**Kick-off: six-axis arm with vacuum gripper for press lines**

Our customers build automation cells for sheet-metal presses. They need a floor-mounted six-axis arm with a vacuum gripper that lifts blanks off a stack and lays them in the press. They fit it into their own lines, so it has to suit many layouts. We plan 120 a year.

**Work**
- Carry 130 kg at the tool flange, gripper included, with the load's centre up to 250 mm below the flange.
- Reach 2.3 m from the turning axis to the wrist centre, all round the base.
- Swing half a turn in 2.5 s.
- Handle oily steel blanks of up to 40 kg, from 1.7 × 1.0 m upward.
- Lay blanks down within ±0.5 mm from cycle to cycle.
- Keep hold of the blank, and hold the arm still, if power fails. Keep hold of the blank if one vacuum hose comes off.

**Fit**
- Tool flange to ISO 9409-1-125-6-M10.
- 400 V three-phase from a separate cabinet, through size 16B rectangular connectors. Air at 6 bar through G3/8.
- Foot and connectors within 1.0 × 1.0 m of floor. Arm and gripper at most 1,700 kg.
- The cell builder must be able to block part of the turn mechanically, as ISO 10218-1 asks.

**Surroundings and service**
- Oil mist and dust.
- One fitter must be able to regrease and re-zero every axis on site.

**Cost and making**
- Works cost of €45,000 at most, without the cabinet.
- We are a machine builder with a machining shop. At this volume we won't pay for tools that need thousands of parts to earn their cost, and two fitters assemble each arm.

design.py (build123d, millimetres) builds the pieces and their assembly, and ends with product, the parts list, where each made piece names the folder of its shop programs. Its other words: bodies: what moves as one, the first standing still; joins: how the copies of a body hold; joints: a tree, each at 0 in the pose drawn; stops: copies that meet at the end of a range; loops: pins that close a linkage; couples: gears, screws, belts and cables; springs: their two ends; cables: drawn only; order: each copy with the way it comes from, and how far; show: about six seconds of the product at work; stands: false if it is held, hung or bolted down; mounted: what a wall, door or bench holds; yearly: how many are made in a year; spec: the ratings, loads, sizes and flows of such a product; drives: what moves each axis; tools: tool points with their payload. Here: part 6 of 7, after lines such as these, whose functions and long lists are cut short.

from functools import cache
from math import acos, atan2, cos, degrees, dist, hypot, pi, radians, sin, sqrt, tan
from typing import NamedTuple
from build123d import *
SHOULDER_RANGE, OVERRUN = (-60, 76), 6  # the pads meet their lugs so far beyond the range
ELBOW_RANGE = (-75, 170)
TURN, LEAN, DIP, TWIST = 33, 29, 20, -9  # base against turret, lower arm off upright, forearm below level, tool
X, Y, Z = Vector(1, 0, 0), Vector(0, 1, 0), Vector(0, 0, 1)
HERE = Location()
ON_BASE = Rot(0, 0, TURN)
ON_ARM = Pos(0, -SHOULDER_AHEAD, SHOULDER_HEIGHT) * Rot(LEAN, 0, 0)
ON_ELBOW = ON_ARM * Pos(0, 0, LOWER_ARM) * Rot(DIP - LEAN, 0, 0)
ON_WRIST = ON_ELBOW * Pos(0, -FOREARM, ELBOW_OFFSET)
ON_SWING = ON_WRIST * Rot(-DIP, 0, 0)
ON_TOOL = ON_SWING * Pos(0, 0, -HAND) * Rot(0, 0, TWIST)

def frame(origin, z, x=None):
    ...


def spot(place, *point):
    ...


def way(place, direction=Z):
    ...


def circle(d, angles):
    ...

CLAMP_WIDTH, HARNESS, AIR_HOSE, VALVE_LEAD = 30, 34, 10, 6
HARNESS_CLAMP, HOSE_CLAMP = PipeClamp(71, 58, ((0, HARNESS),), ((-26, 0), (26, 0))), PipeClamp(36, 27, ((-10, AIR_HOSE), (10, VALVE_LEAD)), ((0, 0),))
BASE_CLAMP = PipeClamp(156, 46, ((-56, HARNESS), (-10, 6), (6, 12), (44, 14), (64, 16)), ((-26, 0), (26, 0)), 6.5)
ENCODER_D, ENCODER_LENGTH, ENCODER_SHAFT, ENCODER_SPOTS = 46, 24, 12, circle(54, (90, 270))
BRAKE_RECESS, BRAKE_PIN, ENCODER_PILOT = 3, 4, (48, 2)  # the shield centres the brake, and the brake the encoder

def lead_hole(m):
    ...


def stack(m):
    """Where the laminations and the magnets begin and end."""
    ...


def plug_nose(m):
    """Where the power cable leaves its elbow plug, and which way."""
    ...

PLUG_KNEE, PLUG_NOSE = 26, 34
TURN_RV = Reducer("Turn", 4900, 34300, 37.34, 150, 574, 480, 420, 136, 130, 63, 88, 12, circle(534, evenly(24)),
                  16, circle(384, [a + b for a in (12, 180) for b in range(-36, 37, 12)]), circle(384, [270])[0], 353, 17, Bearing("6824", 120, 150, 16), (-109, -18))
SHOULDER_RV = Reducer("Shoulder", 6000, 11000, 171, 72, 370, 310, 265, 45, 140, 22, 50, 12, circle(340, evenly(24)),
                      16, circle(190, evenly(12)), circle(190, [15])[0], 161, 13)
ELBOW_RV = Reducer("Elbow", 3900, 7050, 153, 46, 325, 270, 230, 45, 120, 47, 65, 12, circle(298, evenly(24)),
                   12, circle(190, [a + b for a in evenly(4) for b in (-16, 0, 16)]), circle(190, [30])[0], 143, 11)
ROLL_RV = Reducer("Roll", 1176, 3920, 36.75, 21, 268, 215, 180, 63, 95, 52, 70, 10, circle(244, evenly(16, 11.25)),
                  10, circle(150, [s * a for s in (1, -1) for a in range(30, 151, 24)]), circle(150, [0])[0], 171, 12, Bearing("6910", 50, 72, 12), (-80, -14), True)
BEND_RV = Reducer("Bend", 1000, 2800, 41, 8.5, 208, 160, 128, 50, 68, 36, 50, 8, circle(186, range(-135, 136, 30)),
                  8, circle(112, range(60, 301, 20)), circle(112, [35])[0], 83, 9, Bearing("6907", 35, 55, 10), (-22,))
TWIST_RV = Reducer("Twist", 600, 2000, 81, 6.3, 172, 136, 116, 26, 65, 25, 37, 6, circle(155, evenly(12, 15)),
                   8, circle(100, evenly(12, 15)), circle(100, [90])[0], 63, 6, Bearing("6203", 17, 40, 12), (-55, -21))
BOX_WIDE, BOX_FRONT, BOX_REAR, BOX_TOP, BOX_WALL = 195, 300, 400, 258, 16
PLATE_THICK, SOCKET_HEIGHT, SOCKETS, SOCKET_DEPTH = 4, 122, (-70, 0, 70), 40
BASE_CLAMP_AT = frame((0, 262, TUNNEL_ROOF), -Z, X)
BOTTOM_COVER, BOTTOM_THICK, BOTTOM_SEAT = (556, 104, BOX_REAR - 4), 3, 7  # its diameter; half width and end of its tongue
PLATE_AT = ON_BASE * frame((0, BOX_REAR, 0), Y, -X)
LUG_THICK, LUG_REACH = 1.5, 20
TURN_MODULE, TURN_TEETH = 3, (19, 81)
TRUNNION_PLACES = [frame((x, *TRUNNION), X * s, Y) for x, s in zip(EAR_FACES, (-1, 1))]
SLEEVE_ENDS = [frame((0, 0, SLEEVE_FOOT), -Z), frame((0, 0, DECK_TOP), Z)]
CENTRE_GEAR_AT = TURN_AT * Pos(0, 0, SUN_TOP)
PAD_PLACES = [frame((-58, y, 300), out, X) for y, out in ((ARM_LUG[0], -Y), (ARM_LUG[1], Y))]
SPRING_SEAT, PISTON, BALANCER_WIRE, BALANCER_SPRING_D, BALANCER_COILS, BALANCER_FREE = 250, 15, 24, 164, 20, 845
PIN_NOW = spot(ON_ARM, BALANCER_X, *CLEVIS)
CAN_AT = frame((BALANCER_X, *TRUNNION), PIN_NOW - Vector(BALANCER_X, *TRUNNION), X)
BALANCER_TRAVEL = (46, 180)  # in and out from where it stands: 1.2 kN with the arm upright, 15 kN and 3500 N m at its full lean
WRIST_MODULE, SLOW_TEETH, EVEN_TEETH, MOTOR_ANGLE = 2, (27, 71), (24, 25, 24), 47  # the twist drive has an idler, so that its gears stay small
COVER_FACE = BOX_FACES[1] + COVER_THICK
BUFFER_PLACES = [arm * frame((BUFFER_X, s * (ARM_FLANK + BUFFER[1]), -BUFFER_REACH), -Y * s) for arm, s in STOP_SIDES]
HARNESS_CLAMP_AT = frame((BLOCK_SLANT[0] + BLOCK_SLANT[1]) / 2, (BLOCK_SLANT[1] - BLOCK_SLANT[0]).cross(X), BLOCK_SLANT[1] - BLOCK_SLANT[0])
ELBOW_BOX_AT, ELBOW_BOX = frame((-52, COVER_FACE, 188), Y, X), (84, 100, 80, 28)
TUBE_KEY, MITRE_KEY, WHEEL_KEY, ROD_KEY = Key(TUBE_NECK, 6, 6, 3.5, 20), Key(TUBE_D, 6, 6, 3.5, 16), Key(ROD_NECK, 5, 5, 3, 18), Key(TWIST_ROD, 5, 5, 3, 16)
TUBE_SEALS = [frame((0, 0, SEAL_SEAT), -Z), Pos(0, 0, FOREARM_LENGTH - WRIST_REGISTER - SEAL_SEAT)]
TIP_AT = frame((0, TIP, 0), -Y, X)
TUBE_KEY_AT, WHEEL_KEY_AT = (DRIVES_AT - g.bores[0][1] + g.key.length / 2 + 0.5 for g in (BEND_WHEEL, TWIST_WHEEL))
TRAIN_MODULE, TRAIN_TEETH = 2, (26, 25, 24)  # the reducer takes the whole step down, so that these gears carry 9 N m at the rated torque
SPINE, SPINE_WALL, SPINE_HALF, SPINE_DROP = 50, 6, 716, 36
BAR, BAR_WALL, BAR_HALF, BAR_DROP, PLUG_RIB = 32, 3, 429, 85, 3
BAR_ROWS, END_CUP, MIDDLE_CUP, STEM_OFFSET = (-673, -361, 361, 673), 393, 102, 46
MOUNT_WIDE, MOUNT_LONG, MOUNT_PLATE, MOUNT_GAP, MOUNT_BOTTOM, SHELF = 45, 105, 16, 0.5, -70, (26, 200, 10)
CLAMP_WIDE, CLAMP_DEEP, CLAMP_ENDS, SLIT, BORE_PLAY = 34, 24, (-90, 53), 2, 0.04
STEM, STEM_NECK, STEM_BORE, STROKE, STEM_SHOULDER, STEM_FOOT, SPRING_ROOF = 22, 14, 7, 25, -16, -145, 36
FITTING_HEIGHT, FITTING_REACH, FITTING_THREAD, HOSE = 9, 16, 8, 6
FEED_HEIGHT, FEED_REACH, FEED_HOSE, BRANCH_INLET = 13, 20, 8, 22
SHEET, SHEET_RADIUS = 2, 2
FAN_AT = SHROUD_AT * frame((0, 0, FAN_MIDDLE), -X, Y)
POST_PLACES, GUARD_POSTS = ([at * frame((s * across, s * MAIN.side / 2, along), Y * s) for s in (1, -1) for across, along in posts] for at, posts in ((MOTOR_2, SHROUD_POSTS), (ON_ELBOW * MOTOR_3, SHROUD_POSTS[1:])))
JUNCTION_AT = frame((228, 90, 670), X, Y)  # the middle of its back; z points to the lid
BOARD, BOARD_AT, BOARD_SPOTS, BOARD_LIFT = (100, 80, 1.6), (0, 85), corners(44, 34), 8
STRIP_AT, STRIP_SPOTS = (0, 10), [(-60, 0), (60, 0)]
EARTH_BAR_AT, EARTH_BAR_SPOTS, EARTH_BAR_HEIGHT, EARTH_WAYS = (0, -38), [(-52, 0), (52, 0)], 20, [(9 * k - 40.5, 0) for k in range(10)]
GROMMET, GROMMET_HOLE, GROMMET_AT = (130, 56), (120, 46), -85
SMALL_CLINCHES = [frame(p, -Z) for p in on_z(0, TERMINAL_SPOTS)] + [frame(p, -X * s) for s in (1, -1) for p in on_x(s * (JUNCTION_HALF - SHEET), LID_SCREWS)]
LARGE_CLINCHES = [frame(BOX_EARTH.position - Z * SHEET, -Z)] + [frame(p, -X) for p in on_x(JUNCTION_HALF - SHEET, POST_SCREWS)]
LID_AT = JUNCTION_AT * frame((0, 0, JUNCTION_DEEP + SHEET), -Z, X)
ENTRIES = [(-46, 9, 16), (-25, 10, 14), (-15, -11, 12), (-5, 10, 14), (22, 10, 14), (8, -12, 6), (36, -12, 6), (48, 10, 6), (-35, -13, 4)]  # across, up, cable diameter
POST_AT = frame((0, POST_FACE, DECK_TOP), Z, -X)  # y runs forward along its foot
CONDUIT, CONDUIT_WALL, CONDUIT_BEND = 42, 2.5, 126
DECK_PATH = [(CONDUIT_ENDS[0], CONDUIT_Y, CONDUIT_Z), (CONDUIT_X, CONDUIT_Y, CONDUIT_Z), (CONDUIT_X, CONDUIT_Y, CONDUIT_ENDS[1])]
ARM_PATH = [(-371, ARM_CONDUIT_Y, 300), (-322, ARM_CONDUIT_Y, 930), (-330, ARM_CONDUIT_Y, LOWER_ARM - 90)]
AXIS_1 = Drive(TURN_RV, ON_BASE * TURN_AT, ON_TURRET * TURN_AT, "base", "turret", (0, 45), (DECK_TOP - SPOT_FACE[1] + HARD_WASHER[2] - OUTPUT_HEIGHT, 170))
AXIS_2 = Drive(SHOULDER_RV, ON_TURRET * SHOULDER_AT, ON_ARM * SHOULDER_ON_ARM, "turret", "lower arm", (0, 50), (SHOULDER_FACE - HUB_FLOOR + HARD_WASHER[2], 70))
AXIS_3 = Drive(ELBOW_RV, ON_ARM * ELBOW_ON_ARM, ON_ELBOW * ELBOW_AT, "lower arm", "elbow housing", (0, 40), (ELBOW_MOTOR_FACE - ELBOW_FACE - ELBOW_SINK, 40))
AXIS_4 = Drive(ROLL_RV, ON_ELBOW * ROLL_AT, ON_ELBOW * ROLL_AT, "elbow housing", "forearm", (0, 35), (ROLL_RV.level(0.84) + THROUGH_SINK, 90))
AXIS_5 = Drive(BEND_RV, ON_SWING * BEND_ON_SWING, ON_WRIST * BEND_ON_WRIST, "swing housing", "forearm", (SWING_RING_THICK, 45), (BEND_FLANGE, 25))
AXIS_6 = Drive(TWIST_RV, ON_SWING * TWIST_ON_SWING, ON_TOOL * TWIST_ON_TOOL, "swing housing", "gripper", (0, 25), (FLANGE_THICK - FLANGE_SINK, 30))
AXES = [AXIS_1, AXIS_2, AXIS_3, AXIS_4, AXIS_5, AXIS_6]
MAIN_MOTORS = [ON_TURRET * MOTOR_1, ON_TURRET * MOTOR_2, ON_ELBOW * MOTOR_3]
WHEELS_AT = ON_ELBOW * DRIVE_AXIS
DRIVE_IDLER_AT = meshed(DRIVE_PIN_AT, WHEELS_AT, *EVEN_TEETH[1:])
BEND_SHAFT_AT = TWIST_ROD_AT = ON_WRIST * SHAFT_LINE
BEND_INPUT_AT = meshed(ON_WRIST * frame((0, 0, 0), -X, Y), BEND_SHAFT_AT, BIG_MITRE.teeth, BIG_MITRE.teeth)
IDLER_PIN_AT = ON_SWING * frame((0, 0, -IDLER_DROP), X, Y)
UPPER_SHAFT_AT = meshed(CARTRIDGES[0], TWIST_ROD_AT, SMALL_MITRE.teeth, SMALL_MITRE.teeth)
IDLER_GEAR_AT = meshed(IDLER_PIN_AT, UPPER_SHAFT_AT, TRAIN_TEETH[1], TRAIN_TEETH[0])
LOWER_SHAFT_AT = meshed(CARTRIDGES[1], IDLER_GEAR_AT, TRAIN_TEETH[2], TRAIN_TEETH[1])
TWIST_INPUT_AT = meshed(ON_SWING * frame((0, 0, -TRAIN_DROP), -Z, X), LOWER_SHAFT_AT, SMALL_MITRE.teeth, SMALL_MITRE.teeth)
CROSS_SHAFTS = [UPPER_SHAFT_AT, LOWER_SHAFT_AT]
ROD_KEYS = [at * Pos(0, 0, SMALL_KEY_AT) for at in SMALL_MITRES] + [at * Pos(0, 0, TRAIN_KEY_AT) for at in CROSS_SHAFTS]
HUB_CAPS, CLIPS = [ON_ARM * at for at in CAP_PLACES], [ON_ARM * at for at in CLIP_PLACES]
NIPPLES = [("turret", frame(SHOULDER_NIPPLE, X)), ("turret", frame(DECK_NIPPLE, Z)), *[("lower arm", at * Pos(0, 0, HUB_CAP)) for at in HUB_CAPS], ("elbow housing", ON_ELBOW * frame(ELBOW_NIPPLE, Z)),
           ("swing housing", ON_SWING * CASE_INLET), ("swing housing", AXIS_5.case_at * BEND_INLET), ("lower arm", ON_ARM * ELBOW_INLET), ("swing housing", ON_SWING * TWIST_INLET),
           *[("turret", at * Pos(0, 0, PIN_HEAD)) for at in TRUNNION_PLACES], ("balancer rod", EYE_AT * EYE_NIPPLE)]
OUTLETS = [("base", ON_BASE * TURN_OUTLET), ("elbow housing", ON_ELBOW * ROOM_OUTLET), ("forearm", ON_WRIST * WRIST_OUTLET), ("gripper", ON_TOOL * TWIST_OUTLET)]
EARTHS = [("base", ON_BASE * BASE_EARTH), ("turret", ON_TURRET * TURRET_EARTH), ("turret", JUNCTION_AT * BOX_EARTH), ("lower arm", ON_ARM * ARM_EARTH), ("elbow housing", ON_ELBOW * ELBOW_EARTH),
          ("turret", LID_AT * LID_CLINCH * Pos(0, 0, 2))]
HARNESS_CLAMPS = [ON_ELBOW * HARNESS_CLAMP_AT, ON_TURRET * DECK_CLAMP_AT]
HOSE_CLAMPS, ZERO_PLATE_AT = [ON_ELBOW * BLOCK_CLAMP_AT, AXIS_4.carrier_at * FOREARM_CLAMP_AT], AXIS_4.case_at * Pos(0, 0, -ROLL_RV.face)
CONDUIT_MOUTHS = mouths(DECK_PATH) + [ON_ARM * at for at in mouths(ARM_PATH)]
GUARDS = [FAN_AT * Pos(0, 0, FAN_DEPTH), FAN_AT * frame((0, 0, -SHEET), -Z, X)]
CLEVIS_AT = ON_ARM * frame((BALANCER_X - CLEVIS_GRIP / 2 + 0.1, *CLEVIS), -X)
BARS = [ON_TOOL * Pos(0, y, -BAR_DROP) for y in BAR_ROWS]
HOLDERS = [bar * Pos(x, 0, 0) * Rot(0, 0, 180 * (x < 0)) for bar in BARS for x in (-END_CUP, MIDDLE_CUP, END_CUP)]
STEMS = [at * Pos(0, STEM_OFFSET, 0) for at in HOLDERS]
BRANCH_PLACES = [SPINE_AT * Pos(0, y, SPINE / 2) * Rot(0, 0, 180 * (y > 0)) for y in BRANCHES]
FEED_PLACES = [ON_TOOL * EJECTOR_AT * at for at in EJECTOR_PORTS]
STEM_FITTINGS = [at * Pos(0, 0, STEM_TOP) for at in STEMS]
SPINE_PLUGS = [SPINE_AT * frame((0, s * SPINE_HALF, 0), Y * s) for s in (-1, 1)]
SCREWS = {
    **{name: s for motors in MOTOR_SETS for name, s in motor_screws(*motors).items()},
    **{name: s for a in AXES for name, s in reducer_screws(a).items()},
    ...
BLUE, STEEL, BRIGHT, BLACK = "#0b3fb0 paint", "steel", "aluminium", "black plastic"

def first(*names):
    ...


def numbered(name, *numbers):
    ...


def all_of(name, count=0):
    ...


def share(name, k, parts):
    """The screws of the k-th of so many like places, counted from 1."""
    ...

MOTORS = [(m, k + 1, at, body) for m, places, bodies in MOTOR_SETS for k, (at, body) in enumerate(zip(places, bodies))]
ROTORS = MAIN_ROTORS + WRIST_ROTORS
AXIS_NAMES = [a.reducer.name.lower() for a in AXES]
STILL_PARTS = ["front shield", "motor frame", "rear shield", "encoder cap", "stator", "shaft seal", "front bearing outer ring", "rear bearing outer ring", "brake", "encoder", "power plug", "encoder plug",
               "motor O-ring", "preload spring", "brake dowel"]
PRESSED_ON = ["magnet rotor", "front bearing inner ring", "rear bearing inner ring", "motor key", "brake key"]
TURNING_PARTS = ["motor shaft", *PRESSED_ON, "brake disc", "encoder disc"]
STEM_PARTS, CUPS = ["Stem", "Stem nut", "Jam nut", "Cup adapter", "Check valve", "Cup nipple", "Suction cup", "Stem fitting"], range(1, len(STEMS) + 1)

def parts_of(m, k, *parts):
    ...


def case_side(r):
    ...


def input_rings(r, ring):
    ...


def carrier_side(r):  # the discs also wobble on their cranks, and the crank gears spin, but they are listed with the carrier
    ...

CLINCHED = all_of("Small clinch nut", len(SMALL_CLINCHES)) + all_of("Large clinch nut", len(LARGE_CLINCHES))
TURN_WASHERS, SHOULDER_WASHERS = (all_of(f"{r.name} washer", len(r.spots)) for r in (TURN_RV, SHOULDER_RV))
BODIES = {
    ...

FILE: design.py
    "turret": first("Turret", "Cable sleeve", "Stop dog", "Fan terminal box", "User terminal box", "Surge filter", "Fan shroud", "Fan", "Sleeve O-ring", "Junction post", "Junction box", "Junction frame",
                    "Junction gasket", "Junction lid", "Lid clinch nut", "Cable entry", "Terminal strip", "Earth bar", "Battery board", "Cable stay", "Harness bracket", "Deck conduit", "Large dowel", "Relief valve")
    + all_of("Shroud post", 4) + all_of("Board post", 4) + all_of("Trunnion pin", 2) + all_of("Trunnion bearing inner ring", 2) + all_of("Sleeve bush", 2) + numbered("Conduit bush", 1, 2)
    + all_of("Fan guard", 2) + all_of("Fan nut", 4) + all_of("Post rib", 2) + all_of("Conduit band", 2) + ["Harness clamp-2"] + TURN_WASHERS + CLINCHED,
    "balancer": first("Balancer can", "Balancer head", "Balancer lid", "Trunnion ring", "Rod bush", "Balancer spring") + all_of("Trunnion bearing outer ring", 2),
    "balancer rod": first("Balancer rod", "Balancer piston", "Guide strip", "Rod eye", "Eye bearing outer ring", "Eye bearing inner ring"),
    "lower arm": first("Lower arm", "Clevis screw", "Clevis nut", "Arm conduit", "Stop pad", "Rear stop pad") + all_of("Hub cap", 2) + SHOULDER_WASHERS + all_of("Conduit clip", 2) + ["Large dowel-2"]
    + all_of("Hub O-ring", 2) + numbered("Conduit bush", 3, 4),
    "elbow housing": first("Elbow housing", "Gear cover", "Gear cover O-ring", "Elbow terminal box", "Rod bearing outer ring", "Zero plate", "Elbow stop block", "Harness clamp", "Hose clamp", "Encoder guard", "Tie mount")
    + numbered("Large dowel", 3, 4, 5) + numbered("Small dowel", 4, 5) + all_of("Elbow buffer", 2) + numbered("Shroud post", 5, 6) + ["Idler pin-2", "Small bearing inner ring-3", "Circlip-4"],
    "forearm": first("Forearm", "Forearm O-ring", "Wrist body", "Window cap", "Window O-ring", "Bearing cartridge", "Support spacer", "Support bearing inner ring", "Middle dowel") + numbered("Small dowel", 1, 3)
    + all_of("Quill bearing outer ring", 2) + numbered("Cross bearing outer ring", 1, 2) + all_of("Tube seal", 2) + ["Hose clamp-2"],
    "swing housing": first("Swing housing", "Bend cover", "Wrist gear case", "Wrist side cover", "Idler pin", "Support bearing outer ring", "Bend reducer tail bearing")
    + first("Gear case O-ring", "Gear case seal", "Side cover O-ring") + ["Bearing cartridge-2", "Small bearing inner ring-2", "Circlip-3"] + numbered("Cross bearing outer ring", 3, 4),
    "gripper": first("Tool flange", "Mount saddle", "Mount cap", "Ejector", "Spine") + ["Middle dowel-2", "Small dowel-2"] + all_of("Feed fitting", 2) + all_of("Spine plug", 2) + all_of("Bar plug", 8)
    + [copy for name in ("Cross clamp", "Crossbar", "Branch fitting") for copy in all_of(name, len(BARS))] + [copy for name in ("Stem holder", "Stem guide", "Shank bush", "Neck bush", "Stem spring") for copy in numbered(name, *CUPS)],
    "turn input": first("Turn reducer input", "Centre gear") + input_rings(TURN_RV, "inner"),
    "roll input": first("Roll reducer input", "Roll wheel", "Tube bearing outer ring") + input_rings(ROLL_RV, "inner"),
    "bend input": ["Bend reducer input-1", "Bend mitre gear-2", "Mitre key-2", "Tube shim-2"] + input_rings(BEND_RV, "inner"),
    "bend shaft": first("Bend quill", "Bend tube", "Tube key", "Rod seal", "Bend mitre gear", "Mitre key", "Thrust washer", "Tube bearing inner ring", "Small bearing outer ring")
    + all_of("Quill bearing inner ring", 2) + all_of("Needle bearing", 2) + numbered("Tube shim", 1, 3),
    "twist input": ["Twist reducer input-1", "Twist mitre gear-4", "Small key-4", "Rod shim-4"] + input_rings(TWIST_RV, "inner"),
    "lower cross shaft": ["Cross shaft-2", "Output gear-1", "Gear spacer-2", "Circlip-2", "Twist mitre gear-3", "Rod shim-3"] + numbered("Small key", 3, 6) + numbered("Cross bearing inner ring", 3, 4),
    "idler": ["Idler gear-1", "Small bearing outer ring-2"], "drive idler": ["Idler gear-2", "Small bearing outer ring-3"],
    "upper cross shaft": ["Cross shaft-1", "Gear spacer-1", "Circlip-1", "Twist mitre gear-2", "Rod shim-2"] + numbered("Small key", 2, 5) + numbered("Cross bearing inner ring", 1, 2),
    "twist rod": first("Twist rod", "Twist mitre gear", "Rod bearing inner ring", "Small key", "Wheel key", "Small bearing inner ring", "Rod shim", "Wheel spacer", "Rod end washer"),
    "cross gear": first("Cross gear"), "bend wheel": first("Bend wheel"), "twist wheel": first("Twist wheel"),
    "turn rotor": first("Turn pinion", "Main end washer"), "shoulder rotor": first("Shoulder reducer input"), "elbow rotor": first("Elbow reducer input"),
    "roll rotor": ["Roll pinion-1", "Wrist end washer-1"], "bend rotor": ["Bend pinion-1", "Wrist end washer-2"], "twist rotor": ["Twist pinion-1", "Wrist end washer-3"],
    **{f"stem {k}": [f"{name}-{k}" for name in STEM_PARTS] for k in CUPS},
}
for axis, name, (motor, number, _, body) in zip(AXES, AXIS_NAMES, MOTORS):
    BODIES[axis.case_on] += case_side(axis.reducer)
    BODIES[axis.carrier_on] += carrier_side(axis.reducer)
    BODIES[body] += parts_of(motor, number, *STILL_PARTS)
    BODIES[f"{name} rotor"] += parts_of(motor, number, *TURNING_PARTS)
for name, places in (("Earth lug", EARTHS), ("Grease nipple", NIPPLES)):
    for number, (body, _) in enumerate(places, 1):
        BODIES[body].append(f"{name}-{number}")
for name, group in SCREWS.items():
    for number, body in enumerate(group.bodies, 1):
        BODIES[body] += share(name, number, len(group.bodies))


def joined(how, host, *guests):
    return [[guest, host, how] for guest in guests]


def motor_joins(m, k):
    return [*joined("glue", *parts_of(m, k, "motor frame", "stator")), *joined("press", *parts_of(m, k, "front shield", "shaft seal", "front bearing outer ring")),
            *joined("press", *parts_of(m, k, "rear shield", "brake dowel")), *joined("press", *parts_of(m, k, "motor shaft", *PRESSED_ON))]


SLIPPED_ON = ("Rod shim", "Gear spacer", "Wheel spacer", "Rod end", "Circlip", "Twist mitre screw", "Twist input inner ring")
DOWELLED = {"Large": ["Turn reducer carrier", "Shoulder reducer carrier", "Elbow reducer carrier", "Elbow housing", "Elbow housing"], "Middle": ["Roll reducer carrier", "Tool flange"],
            "Small": ["Bend reducer carrier", "Twist reducer carrier", "Forearm", "Elbow housing", "Elbow housing"]}
# Keys sit tight in P9 seats, and are drawn at their nominal size
JOINS = [
    *[join for m, k, _, _ in MOTORS for join in motor_joins(m, k)],
    *joined("press", "Base-1", "Sleeve seal-1"), *joined("press", "Turret-1", "Cable sleeve-1"), *joined("snap", "Junction box-1", "Cable entry-1"),
    *joined("press", "Junction box-1", *CLINCHED, *all_of("Board post", 4)), *joined("press", "Cable sleeve-1", *all_of("Sleeve bush", 2)),
    *joined("press", "Deck conduit-1", *numbered("Conduit bush", 1, 2)), *joined("press", "Arm conduit-1", *numbered("Conduit bush", 3, 4)),
    *joined("weld", "Harness bracket-1", "Deck conduit-1"), *joined("clamp", "Deck conduit-1", *all_of("Conduit band", 2)),
    *joined("weld", "Arm conduit-1", *all_of("Conduit clip", 2)), *joined("weld", "Junction post-1", *all_of("Post rib", 2)),
    *joined("weld", "Junction box-1", "Junction frame-1"), *joined("glue", "Junction frame-1", "Junction gasket-1"), *joined("press", "Junction lid-1", "Lid clinch nut-1"),
    *joined("weld", "Balancer can-1", "Balancer head-1", "Trunnion ring-1"), *joined("press", "Balancer head-1", "Rod bush-1"), *joined("press", "Trunnion ring-1", *all_of("Trunnion bearing outer ring", 2)),
    *[[f"Trunnion bearing inner ring-{k}", f"Trunnion pin-{k}", "press"] for k in (1, 2)], *joined("press", "Rod eye-1", "Eye bearing outer ring-1"),
    *joined("press", "Gear cover-1", "Idler pin-2"), *joined("press", "Idler pin-2", "Small bearing inner ring-3"), *joined("press", "Forearm-1", *all_of("Tube seal", 2)),
    *joined("glue", "Bend tube-1", "Bend quill-1"), *joined("press", "Bend tube-1", *first("Tube bearing inner ring", "Tube key", "Bend mitre gear", "Mitre key", "Rod seal"), *all_of("Needle bearing", 2)),
    *joined("press", "Bend quill-1", *all_of("Quill bearing inner ring", 2)), *joined("press", "Bend mitre gear-1", "Small bearing outer ring-1"),
    *joined("press", "Bend reducer input-1", "Bend mitre gear-2", "Mitre key-2"),
    *[join for body in ("twist input", "twist rod", "upper cross shaft", "lower cross shaft", "idler", "drive idler") for join in joined("press", *[copy for copy in BODIES[body] if not copy.startswith(SLIPPED_ON)])],
    *[[f"{size} dowel-{k}", f"{host}-1", "press"] for size, hosts in DOWELLED.items() for k, host in enumerate(hosts, 1)],
    *joined("press", "Wrist body-1", *all_of("Quill bearing outer ring", 2)), *joined("press", "Bearing cartridge-1", "Support bearing inner ring-1"),
    *joined("glue", "Bearing cartridge-1", "Wrist body-1", "Cross bearing outer ring-2"), *joined("glue", "Bearing cartridge-2", "Swing housing-1", "Cross bearing outer ring-4"),
    *joined("press", "Wrist gear case-1", "Gear case seal-1", "Idler pin-1"), *joined("press", "Idler pin-1", "Small bearing inner ring-2"),
    *[join for k in CUPS for join in joined("press", f"Stem guide-{k}", f"Shank bush-{k}", f"Neck bush-{k}")],
    *joined("clamp", "Spine-1", "Mount cap-1", *all_of("Cross clamp", len(BARS))), *joined("press", "Spine-1", *all_of("Spine plug", 2)),
    *[join for k in range(len(BARS)) for join in joined("clamp", f"Crossbar-{k + 1}", f"Cross clamp-{k + 1}", *numbered("Stem holder", *CUPS[3 * k:3 * k + 3]))
      + joined("press", f"Crossbar-{k + 1}", *numbered("Bar plug", 2 * k + 1, 2 * k + 2))],
]


def xyz(v):
    return [round(c, 5) for c in v]


def hinge(name, carrier, place, moves=None, span=None, pose=0, axis=Z):
    limits = {"range": [end - pose for end in span]} if span else {}
    return {"name": name, "type": "hinge", "on": carrier, "moves": moves or name, "at": xyz(place.position), "axis": xyz(way(place, axis)), **limits}


JOINTS = [
    hinge("turn", "base", AXIS_1.case_at, "turret", (-180, 180), -TURN),
    hinge("shoulder", "turret", ON_ARM, "lower arm", SHOULDER_RANGE, LEAN, X),
    hinge("elbow", "lower arm", ON_ELBOW, "elbow housing", ELBOW_RANGE, LEAN - DIP, -X),
    hinge("roll", "elbow housing", AXIS_4.case_at, "forearm", (-360, 360)),
    hinge("bend", "forearm", ON_WRIST, "swing housing", (-130, 130), 90 - DIP, X),
    hinge("twist", "swing housing", ON_TOOL, "gripper", (-360, 360), TWIST),
    hinge("balancer", "turret", CAN_AT, axis=X),
    {"name": "balancer rod", "type": "slide", "on": "balancer", "moves": "balancer rod", "at": xyz(spot(CAN_AT, 0, 0, SPRING_SEAT)), "axis": xyz(way(CAN_AT)), "range": [-BALANCER_TRAVEL[0], BALANCER_TRAVEL[1]]},
    hinge("turn input", "turret", CENTRE_GEAR_AT), hinge("roll input", "elbow housing", WHEELS_AT),
    hinge("bend input", "forearm", BEND_INPUT_AT), hinge("bend shaft", "forearm", BEND_SHAFT_AT),
    hinge("twist input", "swing housing", TWIST_INPUT_AT), hinge("lower cross shaft", "swing housing", LOWER_SHAFT_AT), hinge("idler", "swing housing", IDLER_GEAR_AT),
    hinge("upper cross shaft", "forearm", UPPER_SHAFT_AT), hinge("twist rod", "forearm", TWIST_ROD_AT), hinge("drive idler", "elbow housing", DRIVE_IDLER_AT),
    # These three wheels have no bearings of their own; each is keyed to its shaft, and is listed on the link that it meshes on
    hinge("cross gear", "swing housing", UPPER_SHAFT_AT), hinge("bend wheel", "elbow housing", WHEELS_AT), hinge("twist wheel", "elbow housing", WHEELS_AT),
    *[hinge(f"{name} rotor", body, at) for name, (_, _, at, body) in zip(AXIS_NAMES, MOTORS)],
    *[{"name": f"stem {k}", "type": "slide", "on": "gripper", "moves": f"stem {k}", "at": xyz(at.position), "axis": [0, 0, 1], "range": [0, STROKE]} for k, at in zip(CUPS, STEMS)],
]

def keyed_to(wheel, shaft, key_at, k):
    """A wheel that meshes on one link and is keyed to a shaft of the next: its key closes the loop."""
    return {"between": [wheel, shaft], "at": xyz(spot(key_at, k.shaft / 2, 0, 0)), "axis": xyz(way(key_at))}


LOOPS = [{"between": ["balancer rod", "lower arm"], "at": xyz(PIN_NOW), "axis": [1, 0, 0]},
         keyed_to("bend wheel", "bend shaft", BEND_SHAFT_AT * Pos(0, 0, TUBE_KEY_AT), TUBE_KEY), keyed_to("twist wheel", "twist rod", TWIST_ROD_AT * Pos(0, 0, WHEEL_KEY_AT), WHEEL_KEY),
         keyed_to("cross gear", "upper cross shaft", ROD_KEYS[4], ROD_KEY)]


def geared(follows, drive, ratio, *between):
    return {"follows": follows, "drive": drive, "ratio": ratio, "between": [name if "-" in name else f"{name}-1" for name in between]}


def reduced(follows, drive, r, ratio, part="carrier"):
    return {**geared(follows, drive, ratio, f"{r.name} reducer input", f"{r.name} reducer {part}"), "unit": True}


COUPLES = [
    reduced("turn input", "turn", TURN_RV, TURN_RV.ratio - 1), geared("turn rotor", "turn input", TURN_TEETH[1] / TURN_TEETH[0], "Turn pinion", "Centre gear"),
    reduced("shoulder rotor", "shoulder", SHOULDER_RV, -SHOULDER_RV.ratio), reduced("elbow rotor", "elbow", ELBOW_RV, ELBOW_RV.ratio - 1),
    reduced("roll input", "roll", ROLL_RV, ROLL_RV.ratio), geared("roll rotor", "roll input", -SLOW_TEETH[1] / SLOW_TEETH[0], "Roll pinion", "Roll wheel"),
    reduced("bend input", "bend", BEND_RV, BEND_RV.ratio - 1, "tail bearing"), geared("bend shaft", "bend input", -1, "Bend mitre gear-1", "Bend mitre gear-2"),
    geared("bend rotor", "bend wheel", -SLOW_TEETH[1] / SLOW_TEETH[0], "Bend pinion", "Bend wheel"),
    reduced("twist input", "twist", TWIST_RV, -TWIST_RV.ratio), geared("lower cross shaft", "twist input", -1, "Twist mitre gear-3", "Twist mitre gear-4"),
    geared("idler", "lower cross shaft", -TRAIN_TEETH[2] / TRAIN_TEETH[1], "Idler gear", "Output gear"),
    geared("cross gear", "idler", -TRAIN_TEETH[1] / TRAIN_TEETH[0], "Cross gear", "Idler gear"),
    geared("twist rod", "upper cross shaft", -1, "Twist mitre gear-1", "Twist mitre gear-2"),
    geared("drive idler", "twist wheel", -EVEN_TEETH[2] / EVEN_TEETH[1], "Idler gear-2", "Twist wheel"), geared("twist rotor", "drive idler", -EVEN_TEETH[1] / EVEN_TEETH[0], "Twist pinion", "Idler gear-2"),
]

# Motor torque, rated and peak, times the ratio, at 85 % efficiency. The fan raises the shoulder motor's rating.
# The amplifiers hold each axis to its reducer's rating, and to twice that while it speeds up.
TORQUES, EFFICIENCY = [(35, 88), (45, 88), (35, 88), (9.5, 28), (9.5, 28), (9.5, 28)], 0.85
RATIOS = [(TURN_RV.ratio - 1) * TURN_TEETH[1] / TURN_TEETH[0], SHOULDER_RV.ratio, ELBOW_RV.ratio - 1, ROLL_RV.ratio * SLOW_TEETH[1] / SLOW_TEETH[0],
          (BEND_RV.ratio - 1) * SLOW_TEETH[1] / SLOW_TEETH[0], TWIST_RV.ratio * TRAIN_TEETH[2] / TRAIN_TEETH[0]]
SPEEDS, COUPLED = (130, 130, 130, 215, 180, 300), {"bend": "roll", "twist": "bend"}  # the twist motor turns with the roll axis too
DRIVES = [{"joint": name, "by": parts_of(m, k, "stator", "magnet rotor"), "rated": min(round(rated * ratio * EFFICIENCY), axis.reducer.rated), "peak": min(round(peak * ratio * EFFICIENCY), 2 * axis.reducer.rated),
           "speed": speed, "brake": True, **({"with": COUPLED[name]} if name in COUPLED else {})}
          for axis, name, (m, k, _, _), (rated, peak), ratio, speed in zip(AXES, AXIS_NAMES, MOTORS, TORQUES, RATIOS, SPEEDS)]


def put(copies, place=HERE, direction=Z, travel=300):
    return {"put": [copies] if isinstance(copies, str) else copies, "from": xyz(way(place, direction)), "travel": travel}


def start(*copies):
    return {"put": list(copies)}


def group(name, *steps):
    return {"group": name, "steps": list(steps)}


def fasten(name, k=1, parts=1, travel=0):
    s = SCREWS[name]
    return put(share(name, k, parts), s.places[(k - 1) * len(s.places) // parts], Z, travel or s.length + 5)


def rings(name, k=1):
    return [f"{name} inner ring-{k}", f"{name} outer ring-{k}"]


def reducer(r, with_input=True):
    return case_side(r) + carrier_side(r) + first(f"{r.name} reducer input") * with_input + input_rings(r, "inner")


def motor_group(axis, *then):
    m, k, at, _ = MOTORS[axis - 1]
    rotor, name = ROTORS[axis - 1], AXIS_NAMES[axis - 1]

    def part(*names):
        return parts_of(m, k, *names)

    return [group(f"{name} rotor", start(*part("motor shaft")), put(part("magnet rotor"), at, -Z), put(rings(f"{m.name} front bearing", k), at), put(rings(f"{m.name} rear bearing", k), at, -Z),
                  put(part("brake key"), rotor, X, 30)),
            group(f"{name} motor", start(*part("motor frame")), put(part("stator"), at), put(part("front shield"), at), put(f"@{name} rotor", at, -Z), put(part("shaft seal"), at),
                  put(part("preload spring"), at, -Z), put(part("rear shield"), at, -Z), fasten(f"{m.name} tie bolt", k, 3), put(part("brake dowel"), at, -Z), put(part("brake", "brake disc"), at, -Z), fasten(f"{m.name} brake screw", k, 3),
                  put(part("encoder", "encoder disc"), at, -Z), fasten(f"{m.name} encoder screw", k, 3), fasten("Encoder hub screw", axis, len(AXES)),
                  put(part("encoder cap"), at, -Z), fasten(f"{m.name} encoder cap screw", k, 3),
                  put(part("encoder plug"), at * m.socket, Z, 30), put(part("power plug"), at, X), fasten(f"{m.name} plug screw", k, 3), put(part("motor key"), rotor, X, 30),
                  put(part("motor O-ring"), at), *then)]


def motor_steps(axis, *then):
    """Builds the motor of an axis, fits what its shaft carries, and bolts it on."""
    m, k, at, _ = MOTORS[axis - 1]
    return [*motor_group(axis, *then), put(f"@{AXIS_NAMES[axis - 1]} motor", at, -Z, 200), fasten(f"{m.name} motor screw", k, 3)]


def pinion_steps(axis, washer):
    name, at = AXES[axis - 1].reducer.name, ROTORS[axis - 1]
    return [put(f"{name} pinion-1", at), put(washer, at), fasten(f"{name} pinion screw")]


def cartridge_group(k):
    at = CROSS_SHAFTS[k - 1]
    return [group(f"cross shaft {k}", start(f"Cross shaft-{k}"), put(rings("Cross bearing", 2 * k - 1), at, -Z), put(rings("Cross bearing", 2 * k), at), put(f"Rod shim-{k + 1}", at, -Z),
                  put(f"Small key-{k + 1}", at, X), put(f"Twist mitre gear-{k + 1}", at, -Z), fasten("Twist mitre screw", k + 1, 4),
                  put(f"Gear spacer-{k}", at), put(f"Small key-{k + 4}", at, X), put(f"Bearing cartridge-{k}", at))]


def stem_group(k):
    at = HOLDERS[k - 1]
    return group(f"cup {k}", start(f"Stem holder-{k}"), put(f"Stem guide-{k}"), put(f"Shank bush-{k}", at, -Z), put(f"Neck bush-{k}"),
                 put(f"Stem spring-{k}", at, -Z), put(f"Stem-{k}", at, -Z), put(f"Stem nut-{k}"), put(f"Jam nut-{k}"), put(f"Stem fitting-{k}"),
                 put(f"Cup adapter-{k}", at, -Z), put(f"Check valve-{k}", at, -Z), put(f"Cup nipple-{k}", at, -Z), put(f"Suction cup-{k}", at, -Z))


def bar_group(k):
    at, cups = BARS[k - 1], CUPS[3 * k - 3:3 * k]
    return group(f"bar {k}", start(f"Crossbar-{k}"), put(f"Cross clamp-{k}", at, X, 500), fasten("Bar pinch screw", k, len(BARS)), fasten("Set screw", k, len(BARS) + len(STEMS)),
                 *[step for cup, side in zip(cups, (-X, X, X)) for step in (put(f"@cup {cup}", at, side, 400), fasten("Holder pinch screw", cup, len(STEMS)), fasten("Set screw", len(BARS) + cup, len(BARS) + len(STEMS)))],
                 put(f"Bar plug-{2 * k - 1}", at, -X), put(f"Bar plug-{2 * k}", at, X))


def keyed(copy, k, at, along=Z):
    """A key that is laid in from the open end of a housing."""
    return {"put": [copy], "path": [xyz(way(at, X) * (k.depth + 0.2)), xyz(way(at, along) * 120)]}


def stretched_on(copy):
    return {"put": [copy], "in_place": "opened"}


def earthed(k):
    return [put(f"Earth lug-{k}", EARTHS[k - 1][1], Z, 20), fasten("Earth screw", k, len(EARTHS))]


def greased(*numbers):
    return [put(f"Grease nipple-{k}", NIPPLES[k - 1][1], Z, 30) for k in numbers]


def plugged(k):
    return fasten("Grease plug", k, len(OUTLETS), 20)


def capped(k):
    at = HUB_CAPS[k - 1]
    return [group(f"hub cap {k}", start(f"Hub cap-{k}"), stretched_on(f"Hub O-ring-{k}")), put(f"@hub cap {k}", at), fasten("Hub cap screw", k, 2), *greased(k + 2)]


def bushed(*numbers):
    return [put(f"Conduit bush-{k}", CONDUIT_MOUTHS[k - 1], Z, 20) for k in numbers]


ORDER = [
    # The base lies on its side while the cables are clamped in it, with their ends led up through the floor, and the bottom is closed.
    group("base", start("Base-1"), put("Base clamp-1", HERE, -Z, 60), fasten("Base clamp screw"), put("Bottom cover-1", HERE, -Z, 20), fasten("Bottom cover screw")),
    start("@base"), plugged(1), *earthed(1), put("Sleeve seal-1"), put(reducer(TURN_RV)), fasten("Turn case screw"), put("Large dowel-1"), put("Centre gear-1"), fasten("Centre gear screw"),
    group("cable sleeve", start("Cable sleeve-1"), stretched_on("Sleeve O-ring-1"), *[put(f"Sleeve bush-{k}", at, Z, 20) for k, at in enumerate(SLEEVE_ENDS, 1)]),
    group("turret", start("Turret-1"), put("@cable sleeve", HERE, -Z), *earthed(2), put("Stop dog-1", HERE, -Y), fasten("Dog screw"), *greased(1, 2), put("Relief valve-1", HERE, X, 30)),
    put("@turret"), put(TURN_WASHERS), fasten("Turn output screw"), put("Harness clamp-2"), fasten("Harness clamp screw", 2, 2), put(first("Fan terminal box", "User terminal box", "Surge filter")), fasten("Deck box screw", travel=200),
    *motor_steps(1, *pinion_steps(1, "Main end washer-1")),
    put(reducer(SHOULDER_RV, False), AXIS_2.case_at), fasten("Shoulder case screw"), put("Large dowel-2", AXIS_2.case_at, Z, 30),
    group("lower arm", start("Lower arm-1"), *[put(pad, ON_ARM * at, Z, 30) for pad, at in zip(first("Stop pad", "Rear stop pad"), PAD_PLACES)], fasten("Stop pad screw"), fasten("Hub plug"), *greased(8), *earthed(4)),
    put("@lower arm", AXIS_2.case_at, Z, 100), put(SHOULDER_WASHERS, AXIS_2.case_at), fasten("Shoulder output screw"),
    *motor_steps(2, put("Shoulder reducer input-1", ROTORS[1]), fasten("Shoulder gear screw"), *[put(f"Shroud post-{k}", at, Z, 30) for k, at in enumerate(POST_PLACES, 1)]),
    *capped(1),
    # The balancer is built with its spring slack, and pinned with the arm upright, where a pull of 1.2 kN brings the eye to the clevis; it is listed as it stands
    group("balancer", start("Balancer can-1"), put("Trunnion ring-1", CAN_AT, Z, 350), put("Balancer head-1", CAN_AT), put("Rod bush-1", CAN_AT, -Z, 950),
          put("Trunnion bearing outer ring-1", CAN_AT, -X), put("Trunnion bearing outer ring-2", CAN_AT, X), put("Balancer spring-1", CAN_AT, -Z, 950),
          group("piston", start("Balancer rod-1"), put("Balancer piston-1", CAN_AT, -Z), fasten("Piston screw"), {"put": ["Guide strip-1"], "in_place": "wound"}), put("@piston", CAN_AT, -Z, 1100),
          put("Rod eye-1", CAN_AT), put(rings("Eye bearing"), CAN_AT, X), *greased(12), put("Balancer lid-1", CAN_AT, -Z), *[fasten("Balancer lid screw", k, 4) for k in (1, 2, 3, 4)]),
    # The needle bearings come apart: each inner ring is pressed on its pin at the bench, and slides into its needles with it.
    *[group(f"trunnion {k}", start(f"Trunnion pin-{k}"), put(f"Trunnion bearing inner ring-{k}", at, -Z, 30)) for k, at in enumerate(TRUNNION_PLACES, 1)],
    put("@balancer"), *[step for k, at in enumerate(TRUNNION_PLACES, 1) for step in (put(f"@trunnion {k}", at, Z, 55), fasten("Trunnion screw", k, 2))], *greased(10, 11),
    put("Clevis screw-1", CLEVIS_AT), put("Clevis nut-1", CLEVIS_AT, -Z, 30),
    put(reducer(ELBOW_RV, False), AXIS_3.case_at), fasten("Elbow case screw"), put("Large dowel-3", AXIS_3.case_at),
    put("Elbow housing-1", AXIS_3.case_at), fasten("Elbow output screw"), put("Tie mount-1", ON_ELBOW, X, 30), fasten("Tie mount screw"),
    *motor_steps(3, *[put(f"Shroud post-{k}", at, Z, 30) for k, at in enumerate(GUARD_POSTS, 5)], put("Encoder guard-1", MAIN_MOTORS[2], -Z), *[fasten("Guard screw", k, 2) for k in (1, 2)]),
    put("Elbow reducer input-1", ROTORS[2]), fasten("Elbow gear screw"), *capped(2), *greased(5), plugged(2),
    group("stop block", start("Elbow stop block-1"), *[put(f"Elbow buffer-{k}", ON_ELBOW * at, Z, 30) for k, at in enumerate(BUFFER_PLACES, 1)],
          put("Harness clamp-1", HARNESS_CLAMPS[0]), fasten("Harness clamp screw", 1, 2), put("Hose clamp-1", HOSE_CLAMPS[0]), fasten("Hose clamp screw", 1, 2)),
    put(numbered("Large dowel", 4, 5), ON_ELBOW, -X), put("@stop block", ON_ELBOW, -X), fasten("Stop block screw"),
    group("forearm", start("Forearm-1"), *[put(f"Tube seal-{k}", AXIS_4.carrier_at * at) for k, at in enumerate(TUBE_SEALS, 1)]),
    group("roll unit", start(*reducer(ROLL_RV)), put("Middle dowel-1", AXIS_4.case_at), put("@forearm", AXIS_4.case_at), fasten("Roll output screw")),
    put("@roll unit", AXIS_4.case_at), fasten("Roll case screw", travel=750), put("Zero plate-1", AXIS_4.case_at), fasten("Zero plate screw", travel=750),
    put("Hose clamp-2", HOSE_CLAMPS[1]), fasten("Hose clamp screw", 2, 2),
    group("long shafts", start("Bend tube-1"), put("Needle bearing-1", BEND_SHAFT_AT, -Z), put("Needle bearing-2", BEND_SHAFT_AT), put("Rod seal-1", BEND_SHAFT_AT), put("Bend quill-1", BEND_SHAFT_AT, -Z),
          put(rings("Quill bearing", 1), BEND_SHAFT_AT, -Z), put(rings("Quill bearing", 2), BEND_SHAFT_AT, Z, 800), put("Tube shim-1", BEND_SHAFT_AT, -Z),
          put("Mitre key-1", BEND_SHAFT_AT, X), put("Bend mitre gear-1", BEND_SHAFT_AT, -Z), fasten("Bend mitre screw", 1, 2),
          group("twist rod", start("Twist rod-1"), put(rings("Small bearing", 1), TWIST_ROD_AT, -Z), put("Rod shim-1", TWIST_ROD_AT, -Z), put("Small key-1", TWIST_ROD_AT, X),
                put("Twist mitre gear-1", TWIST_ROD_AT, -Z), fasten("Twist mitre screw", 1, 4)),
          put("@twist rod", TWIST_ROD_AT, -Z, 1050)),
    # The wrist body is bolted on bare, while a straight driver still reaches all of its flange screws.
    group("wrist body", start("Wrist body-1"), put("@long shafts", BEND_SHAFT_AT), plugged(3)),
    put("Small dowel-3", AXIS_4.case_at), put("Forearm O-ring-1", AXIS_4.case_at), put("@wrist body", AXIS_4.case_at, Z, 850), fasten("Wrist flange screw"),
    *cartridge_group(1), *cartridge_group(2),
    group("bend reducer", start(*reducer(BEND_RV), "Bend reducer tail bearing-1"), put("Tube shim-2", BEND_INPUT_AT, -Z), keyed("Mitre key-2", MITRE_KEY, BEND_INPUT_AT, -Z),
          put("Bend mitre gear-2", BEND_INPUT_AT, -Z), fasten("Bend mitre screw", 2, 2), put("Small dowel-1", AXIS_5.case_at)),
    group("twist reducer", start(*reducer(TWIST_RV)), put("Rod shim-4", TWIST_INPUT_AT, -Z), keyed("Small key-4", ROD_KEY, TWIST_INPUT_AT, -Z), put("Twist mitre gear-4", TWIST_INPUT_AT, -Z),
          fasten("Twist mitre screw", 4, 4), put("Small dowel-2", AXIS_6.case_at)),
    group("swing", start("Swing housing-1"), put("@cross shaft 2", ON_SWING, X), put("@twist reducer", AXIS_6.case_at), fasten("Twist case screw"), put("Tool flange-1", AXIS_6.case_at), fasten("Twist output screw"), plugged(4),
          put("@bend reducer", ON_SWING, -X), put("Bend cover-1", ON_SWING, -X), fasten("Bend case screw"), *greased(7, 9)),
    {"put": ["@swing"], "path": [xyz(way(ON_SWING, -X) * 60), xyz(way(ON_SWING, -Z) * 250)]}, fasten("Bend output screw"),
    put("@cross shaft 1", ON_SWING, X), put("Support spacer-1", ON_SWING, X), put(rings("Support bearing"), ON_SWING, X),
    group("window cap", start("Window cap-1"), stretched_on("Window O-ring-1")), put("@window cap", ON_WRIST * TIP_AT), fasten("Window screw"),
    group("gear case", start("Wrist gear case-1"), put("Gear case seal-1", ON_SWING, X), put("Idler pin-1", ON_SWING, X), fasten("Idler screw", 1, 2),
          *greased(6), fasten("Gear case plug", travel=30), put("Gear case O-ring-1", ON_SWING, -X, 30)),
    group("idler", start("Idler gear-1"), put(rings("Small bearing", 2), IDLER_PIN_AT)),
    put("@gear case", ON_SWING, X), fasten("Gear case screw"), put("Cross gear-1", ON_SWING, X), put("Output gear-1", ON_SWING, X), put("@idler", ON_SWING, X), put(all_of("Circlip", 3), ON_SWING, X),
    put("Side cover O-ring-1", ON_SWING, X), put("Wrist side cover-1", ON_SWING, X), fasten("Side cover screw"),
    put("Roll wheel-1", WHEELS_AT, -Z), fasten("Roll wheel screw"), put(rings("Tube bearing"), WHEELS_AT, -Z), put("Tube shim-3", WHEELS_AT, -Z), keyed("Tube key-1", TUBE_KEY, BEND_SHAFT_AT), put("Bend wheel-1", WHEELS_AT, -Z, 100),
    put("Thrust washer-1", WHEELS_AT, -Z), keyed("Wheel key-1", WHEEL_KEY, TWIST_ROD_AT), put("Twist wheel-1", WHEELS_AT, -Z, 100), put("Wheel spacer-1", WHEELS_AT, -Z),
    put(rings("Rod bearing"), WHEELS_AT, -Z), put("Rod end washer-1", WHEELS_AT, -Z), fasten("Rod end screw"), put(numbered("Small dowel", 4, 5), WHEELS_AT, -Z, 30),
    group("drive idler", start("Idler gear-2"), put(rings("Small bearing", 3), WHEELS_AT)),
    group("gear cover", start("Gear cover-1"), put("Idler pin-2", WHEELS_AT), fasten("Idler screw", 2, 2),
          put("@drive idler", WHEELS_AT), put("Circlip-4", WHEELS_AT), put("Gear cover O-ring-1", WHEELS_AT), *earthed(5)),
    put("@gear cover", WHEELS_AT, -Z, 40), fasten("Gear cover screw"),
    put("Elbow terminal box-1", WHEELS_AT, -Z), fasten("Terminal box screw"),
    *[step for axis in (4, 5, 6) for step in motor_steps(axis, *pinion_steps(axis, f"Wrist end washer-{axis - 3}"))],
    group("arm conduit", start("Arm conduit-1"), put(all_of("Conduit clip", 2), ON_ARM, Y), *bushed(3, 4)), put("@arm conduit", CLIPS[0]), fasten("Clip screw"),
    group("deck conduit", start("Harness bracket-1"), put("Deck conduit-1", HERE, -Y), {"put": all_of("Conduit band", 2), "in_place": "wound"}, *bushed(1, 2)),
    put("@deck conduit", HERE, -X, 400), fasten("Bracket screw"),
    put("Cable stay-1"), fasten("Stay screw"),
    group("junction post", start("Junction post-1"), put(all_of("Post rib", 2), POST_AT, Y)), put("@junction post"), fasten("Post foot screw"),
    group("junction box", start("Junction box-1"), *[put(copy, JUNCTION_AT * at, Z, 10) for copy, at in zip(CLINCHED, SMALL_CLINCHES + LARGE_CLINCHES)], put(all_of("Board post", 4), JUNCTION_AT, -Z),
          put("Junction frame-1", JUNCTION_AT), put("Junction gasket-1", JUNCTION_AT),
          put("Cable entry-1", JUNCTION_AT, -Z), put(first("Terminal strip", "Earth bar"), JUNCTION_AT), fasten("Strip screw"), *earthed(3), put("Battery board-1", JUNCTION_AT), fasten("Board screw")),
    group("junction lid", start("Junction lid-1"), put("Lid clinch nut-1", LID_AT, Z, 10), *earthed(6)),
    put("@junction box", JUNCTION_AT), fasten("Junction box screw"), put("@junction lid", JUNCTION_AT), *[fasten("Junction lid screw", k, 2) for k in (1, 2)],
    group("fan", start("Fan shroud-1"), put("Fan-1", FAN_AT), put("Fan guard-1", GUARDS[0]), fasten("Fan screw"), put("Fan guard-2", GUARDS[1]), put(all_of("Fan nut", 4), GUARDS[1])),
    put("@fan", FAN_AT), *[fasten("Shroud screw", k, 2) for k in (1, 2)],
    group("connector plate", start("Connector plate-1"), put(all_of("Base socket", len(SOCKETS)), PLATE_AT), fasten("Socket screw"), put("Air inlet-1", PLATE_AT), put("Air inlet nut-1", PLATE_AT, -Z)),
    put("@connector plate", PLATE_AT), fasten("Connector plate screw"),
    put("Middle dowel-2", ON_TOOL, -Z), group("saddle", start("Mount saddle-1"), put("Ejector-1"), fasten("Ejector screw"), *[put(f"Feed fitting-{k}", at, Z, 20) for k, at in enumerate(FEED_PLACES, 1)]),
    put("@saddle", ON_TOOL, -Z), fasten("Saddle screw"),
    *[stem_group(k) for k in CUPS], *[bar_group(k + 1) for k in range(len(BARS))],
    group("gripper frame", start("Spine-1"),
          *[step for k, side in ((2, -Y), (1, -Y), (3, Y), (4, Y)) for step in (put(f"Branch fitting-{k}"), put(f"@bar {k}", ON_TOOL, side, 450), fasten("Spine pinch screw", k, len(BARS)))],
          put("Spine plug-1", SPINE_PLUGS[0]), put("Spine plug-2", SPINE_PLUGS[1])),
    put("@gripper frame", ON_TOOL, -Z), put("Mount cap-1", ON_TOOL, -Z), fasten("Mount cap screw"),
]


def pose(seconds, turn=0, shoulder=0, elbow=0, roll=0, twist=0, press=0):
    return {"move": {"turn": turn, "shoulder": shoulder, "elbow": elbow, "roll": roll, "bend": elbow - shoulder, "twist": twist, **{f"stem {k}": press for k in CUPS}}, "seconds": seconds}


SHOW = [pose(1, shoulder=18, elbow=-2, twist=-TWIST), pose(0.4, shoulder=19, elbow=-2, twist=-TWIST, press=STROKE - 5), pose(1, shoulder=-10, elbow=-8, roll=15),
        pose(1.6, turn=185, shoulder=-25, elbow=-20, twist=60), pose(1, turn=185, shoulder=22, elbow=20, twist=-TWIST), pose(1.6)]


def run(body, place, *stops):
    """Points of a cable on one body, each followed by the way it runs there."""
    return [[body, xyz(spot(place, *p)), xyz(way(place, Vector(d).normalized()))] for p, d in zip(stops[::2], stops[1::2])]


def cable(d, *runs, finish=BLUE):
    return {"d": d, "finish": finish, "through": [stop for stops in runs for stop in stops]}


def through_clamp(k):
    """The k-th cable's way through the base clamp."""
    return run("base", ON_BASE * BASE_CLAMP_AT, *[stop for s in (-1, 1) for stop in ((BASE_CLAMP.bores[k][0], s * CLAMP_WIDTH / 2, BASE_CLAMP.height / 2), Y)])


def from_socket(k, x, z, lane, *detour):
    """From a base socket through the clamp, and up into a lane of the sleeve (diameter, angle), where it winds on with the harness."""
    d, (across, angle) = BASE_CLAMP.bores[k][1], lane
    foot, bend = Vector(*circle(across, [angle])[0], BOTTOM_SEAT + 3 + 3.5 * d), Vector(*circle(6 * d, [angle])[0], -3 * d)
    rising = [(spot(Rot(0, 0, angle - LAY * step), across / 2, 0, height), way(Rot(0, 0, angle - LAY * step), (0, -0.5 * (0 < step < 1), 1))) for step, height in ((0, 128), (0.5, 207), (1, 286))]
    return [*run("base", ON_BASE, (x, BOX_REAR + PLATE_THICK - SOCKET_DEPTH, z), (0, -0.4, -1)), *through_clamp(k), *run("base", ON_BASE, *detour, foot + bend, (-bend.X, -bend.Y, 0), foot, Z, *rising[0], *rising[1]),
            *run("turret", ON_BASE, *rising[2])]


def into_box(k, plug=None):
    """Through the k-th way of the cable entry, to the terminal strip or over it to a plug of the battery board."""
    u, v, d = ENTRIES[k]
    end = ((u, STRIP_AT[1] - 30, 58), Y, (u, STRIP_AT[1] + 15, SHEET + 38 + d / 2), (0, 1, -0.6)) if plug is None else ((u, STRIP_AT[1] - 15, 84), Y, (plug[0], BOARD_AT[1] + plug[1], 22), -Z)
    return run("turret", JUNCTION_AT, (u, GROMMET_AT + v, -8), Z, (u, GROMMET_AT + v, 5), Z, *end)


def to_earth_bar(k, *stops):
    """Inside the junction box, down into the k-th way of the earth bar."""
    return run("turret", JUNCTION_AT, *stops, (EARTH_BAR_AT[0] + EARTH_WAYS[k][0], EARTH_BAR_AT[1], SHEET + EARTH_BAR_HEIGHT), -Z)


def from_motor(axis, power):
    m, _, at, body = MOTORS[axis - 1]
    return run(body, at, *plug_nose(m)) if power else run(body, at * m.socket, (PLUG_NOSE, 0, PLUG_KNEE), X)


def motor_leads(m, at, body):
    """Inside a motor: phases and earth to the stator, which are single cores drawn as one, a pair to the brake, and the encoder's lead to its socket."""
    inside, side = spot(m.socket, 0, 0, -8), Vector(ENCODER_D / 2, 0, m.encoder_at - 12)
    return [cable(m.lead - 2, run(body, at, (m.side / 2, 0, m.plug_at - 4), -X, (lead_hole(m), 0, m.brake_at - BRAKE_RECESS - 6), Z, (lead_hole(m), 0, stack(m)[0] - m.winding + 2), Z), finish="black rubber"),
            cable(3, run(body, at, (m.side / 2, m.lead / 2 + 1, m.plug_at + 2), -X, (m.brake / 2 - 1, m.lead / 2 + 1, m.plug_at + 2), -X), finish="black rubber"),
            cable(3, run(body, at, side, X, inside, way(m.socket)), finish="black rubber")]


def to_elbow_box(x, z, *stops):
    return run("elbow housing", ON_ELBOW, *stops, (x, -90, z), -Y, (x, COVER_FACE + ELBOW_BOX[2], z), -Y)


def coil(body, place, start, end, radius, turns=7.25):
    """A recoil length, four points a turn; it begins on its -x side."""
    axis = frame(start, Vector(end) - Vector(start), -X)
    lead = dist(start, end) / turns
    return [stop for k in range(int(4 * turns) + 1) for stop in run(body, place * axis * Rot(0, 0, 90 * k), (radius, 0, lead * k / 4), (0, 2 * pi * radius, lead))]


def to_ejector(k, radius):
    """The air hose, and inside its coils the valve lead: from the breakout through two clamps, with a recoil length for the roll axis and one for the wrist."""
    (u, d), middle = HOSE_CLAMP.bores[k], HOSE_CLAMP.height / 2
    y, z = -150 - 10 * k, 215 + 11 * k
    return cable(d, run("elbow housing", ON_ELBOW, (ELBOW_BOX_AT.position.X - ELBOW_BOX[0] / 2, y, z), -X, (-165, y, z), -X),
                 run("elbow housing", HOSE_CLAMPS[0], (u, CLAMP_WIDTH / 2, middle), -Y, (u, -CLAMP_WIDTH / 2, middle), -Y),
                 coil("elbow housing", ON_ELBOW, (-182, -370, 200), (-182, -870, 270), radius),
                 run("forearm", HOSE_CLAMPS[1], (u, CLAMP_WIDTH / 2, middle), -Y, (u, -CLAMP_WIDTH / 2, middle), -Y),
                 run("gripper", ON_TOOL, (-195, 140 + 10 * k, 268 + 22 * k), (-1, 0, -0.3)), coil("gripper", ON_TOOL, (-215, 200, 240), (-215, 200, 100), radius),
                 run("gripper", ON_TOOL, (-75, 262 - 14 * k, 70 - 14 * k), (1, 0, -0.3), (-6, SHELF[1], 41 - 14 * k), -Y))


def earth_lead(k, *runs):
    """From an earth lug; green and yellow under its sleeve."""
    return cable(4, run(*EARTHS[k - 1], (LUG_REACH, 0, 3.2), X), *runs)


def feed_hose(k):
    """From a tee on the ejector to a bar's distributor: round the flange if the bar lies ahead, and over the inner bar's clamp if it is an outer one."""
    outer, s = k in (0, len(BARS) - 1), 1 if BAR_ROWS[k] > 0 else -1
    side = -1 if outer else 1
    stops = [(side * 96, 0, 14), -Y] * (s < 0) + [(side * 22, s * BAR_ROWS[2], CLAMP_ENDS[1] - SPINE_DROP + FEED_HOSE / 2 + 1), Y * s] * outer
    return cable(FEED_HOSE, run("gripper", FEED_PLACES[not outer], (s * FEED_REACH, 0, FEED_HEIGHT), X * s), run("gripper", ON_TOOL, *stops),
                 run("gripper", BRANCH_PLACES[k], (0, FEED_REACH, BRANCH_INLET), -Y), finish="clear")

def hoses(k):
    """From a branch fitting on the wrist's side of the bar to its three stems."""
    s, top, low = -1 if BAR_ROWS[k] > 0 else 1, BAR_DROP - SPINE_DROP + SPINE / 2 + FITTING_HEIGHT, (22, 14)
    routes = [((-FITTING_REACH, 45 * s, top), -X, (-110, *low), -X, (-290, *low), -X), ((FITTING_REACH, 45 * s, top), X),
              ((0, (45 + FITTING_REACH) * s, top), Y * s, (50, 88 * s, top - 10), X, (150, 82 * s, 50), X, (240, *low), X, (300, *low), X)]
    return [cable(HOSE, run("gripper", BARS[k], *route), run(f"stem {cup}", STEM_FITTINGS[cup - 1], (-FITTING_REACH, 0, FITTING_HEIGHT), X), finish="clear")
            for route, cup in zip(routes, CUPS[3 * k:])]


# The controller stands in its own cabinet, with the fuses, the six servo amplifiers and their overload trips, the brake relays, and the
# contactors that the stop button drops and that stay open after a power cut. The brakes then close, and the ejector's non-return valves and the cups' check valves keep the vacuum.
# Rails, all through the three base sockets:
#   400 V three-phase from each amplifier: 21 A rated (27 A under the fan), 52 A peak to a main motor (6 mm2, in a cable of its own); 6.3 A, 19 A to a wrist motor (1.5 mm2)
#   earth in each power cable, and a lead to a screw of its own on base, turret, junction box and its lid, lower arm and elbow housing;
#     in the junction box the eight earth conductors meet on a bar of their own, and the terminal strip takes only phases, brakes and fan
#   24 V from the brake relays, 1.2 A to a main brake and 0.5 A to a wrist brake, a pair in each motor's power cable
#   5 V and a serial pair for each encoder, 0.2 A, which also reports its motor's thermal protector; 3.6 V from the fused battery board keeps the turn counts
#   230 V single-phase, 0.2 A, through the fused surge filter to the fan; 24 V, 0.6 A, to the ejector's valves and vacuum switches; air at 6 bar, 580 l/min while both nozzles blow
# Socket 1 feeds motor 1 and the fan by one cable, and motor 2 by another, to the junction box. Socket 3 feeds motors and brakes 3 to 6 by the harness and its breakout on the elbow.
# Socket 2 has the signals: encoders 1 and 2 by the plugs of the battery board, the user's wires, and, into the harness, encoders 3 to 6, the battery pair and the valves.
# The harness is a sleeved bundle, two thirds full, that also holds the air hose; it is drawn as one cable
# Its loop at the elbow is nearly twice as long as the greatest distance between the conduit's mouth and the clamp.
RISE, FALL = (Vector(b) - Vector(a) for a, b in zip(ARM_PATH, ARM_PATH[1:]))
MID_BEND = Vector(DECK_PATH[1]) + (X + Z) * CONDUIT_BEND - (X + Z).normalized() * CONDUIT_BEND
LAY = 121  # the cables wind so far round one another in the sleeve
CROSSING = spot(HARNESS_CLAMP_AT, 0, 0, HARNESS_CLAMP.height / 2)
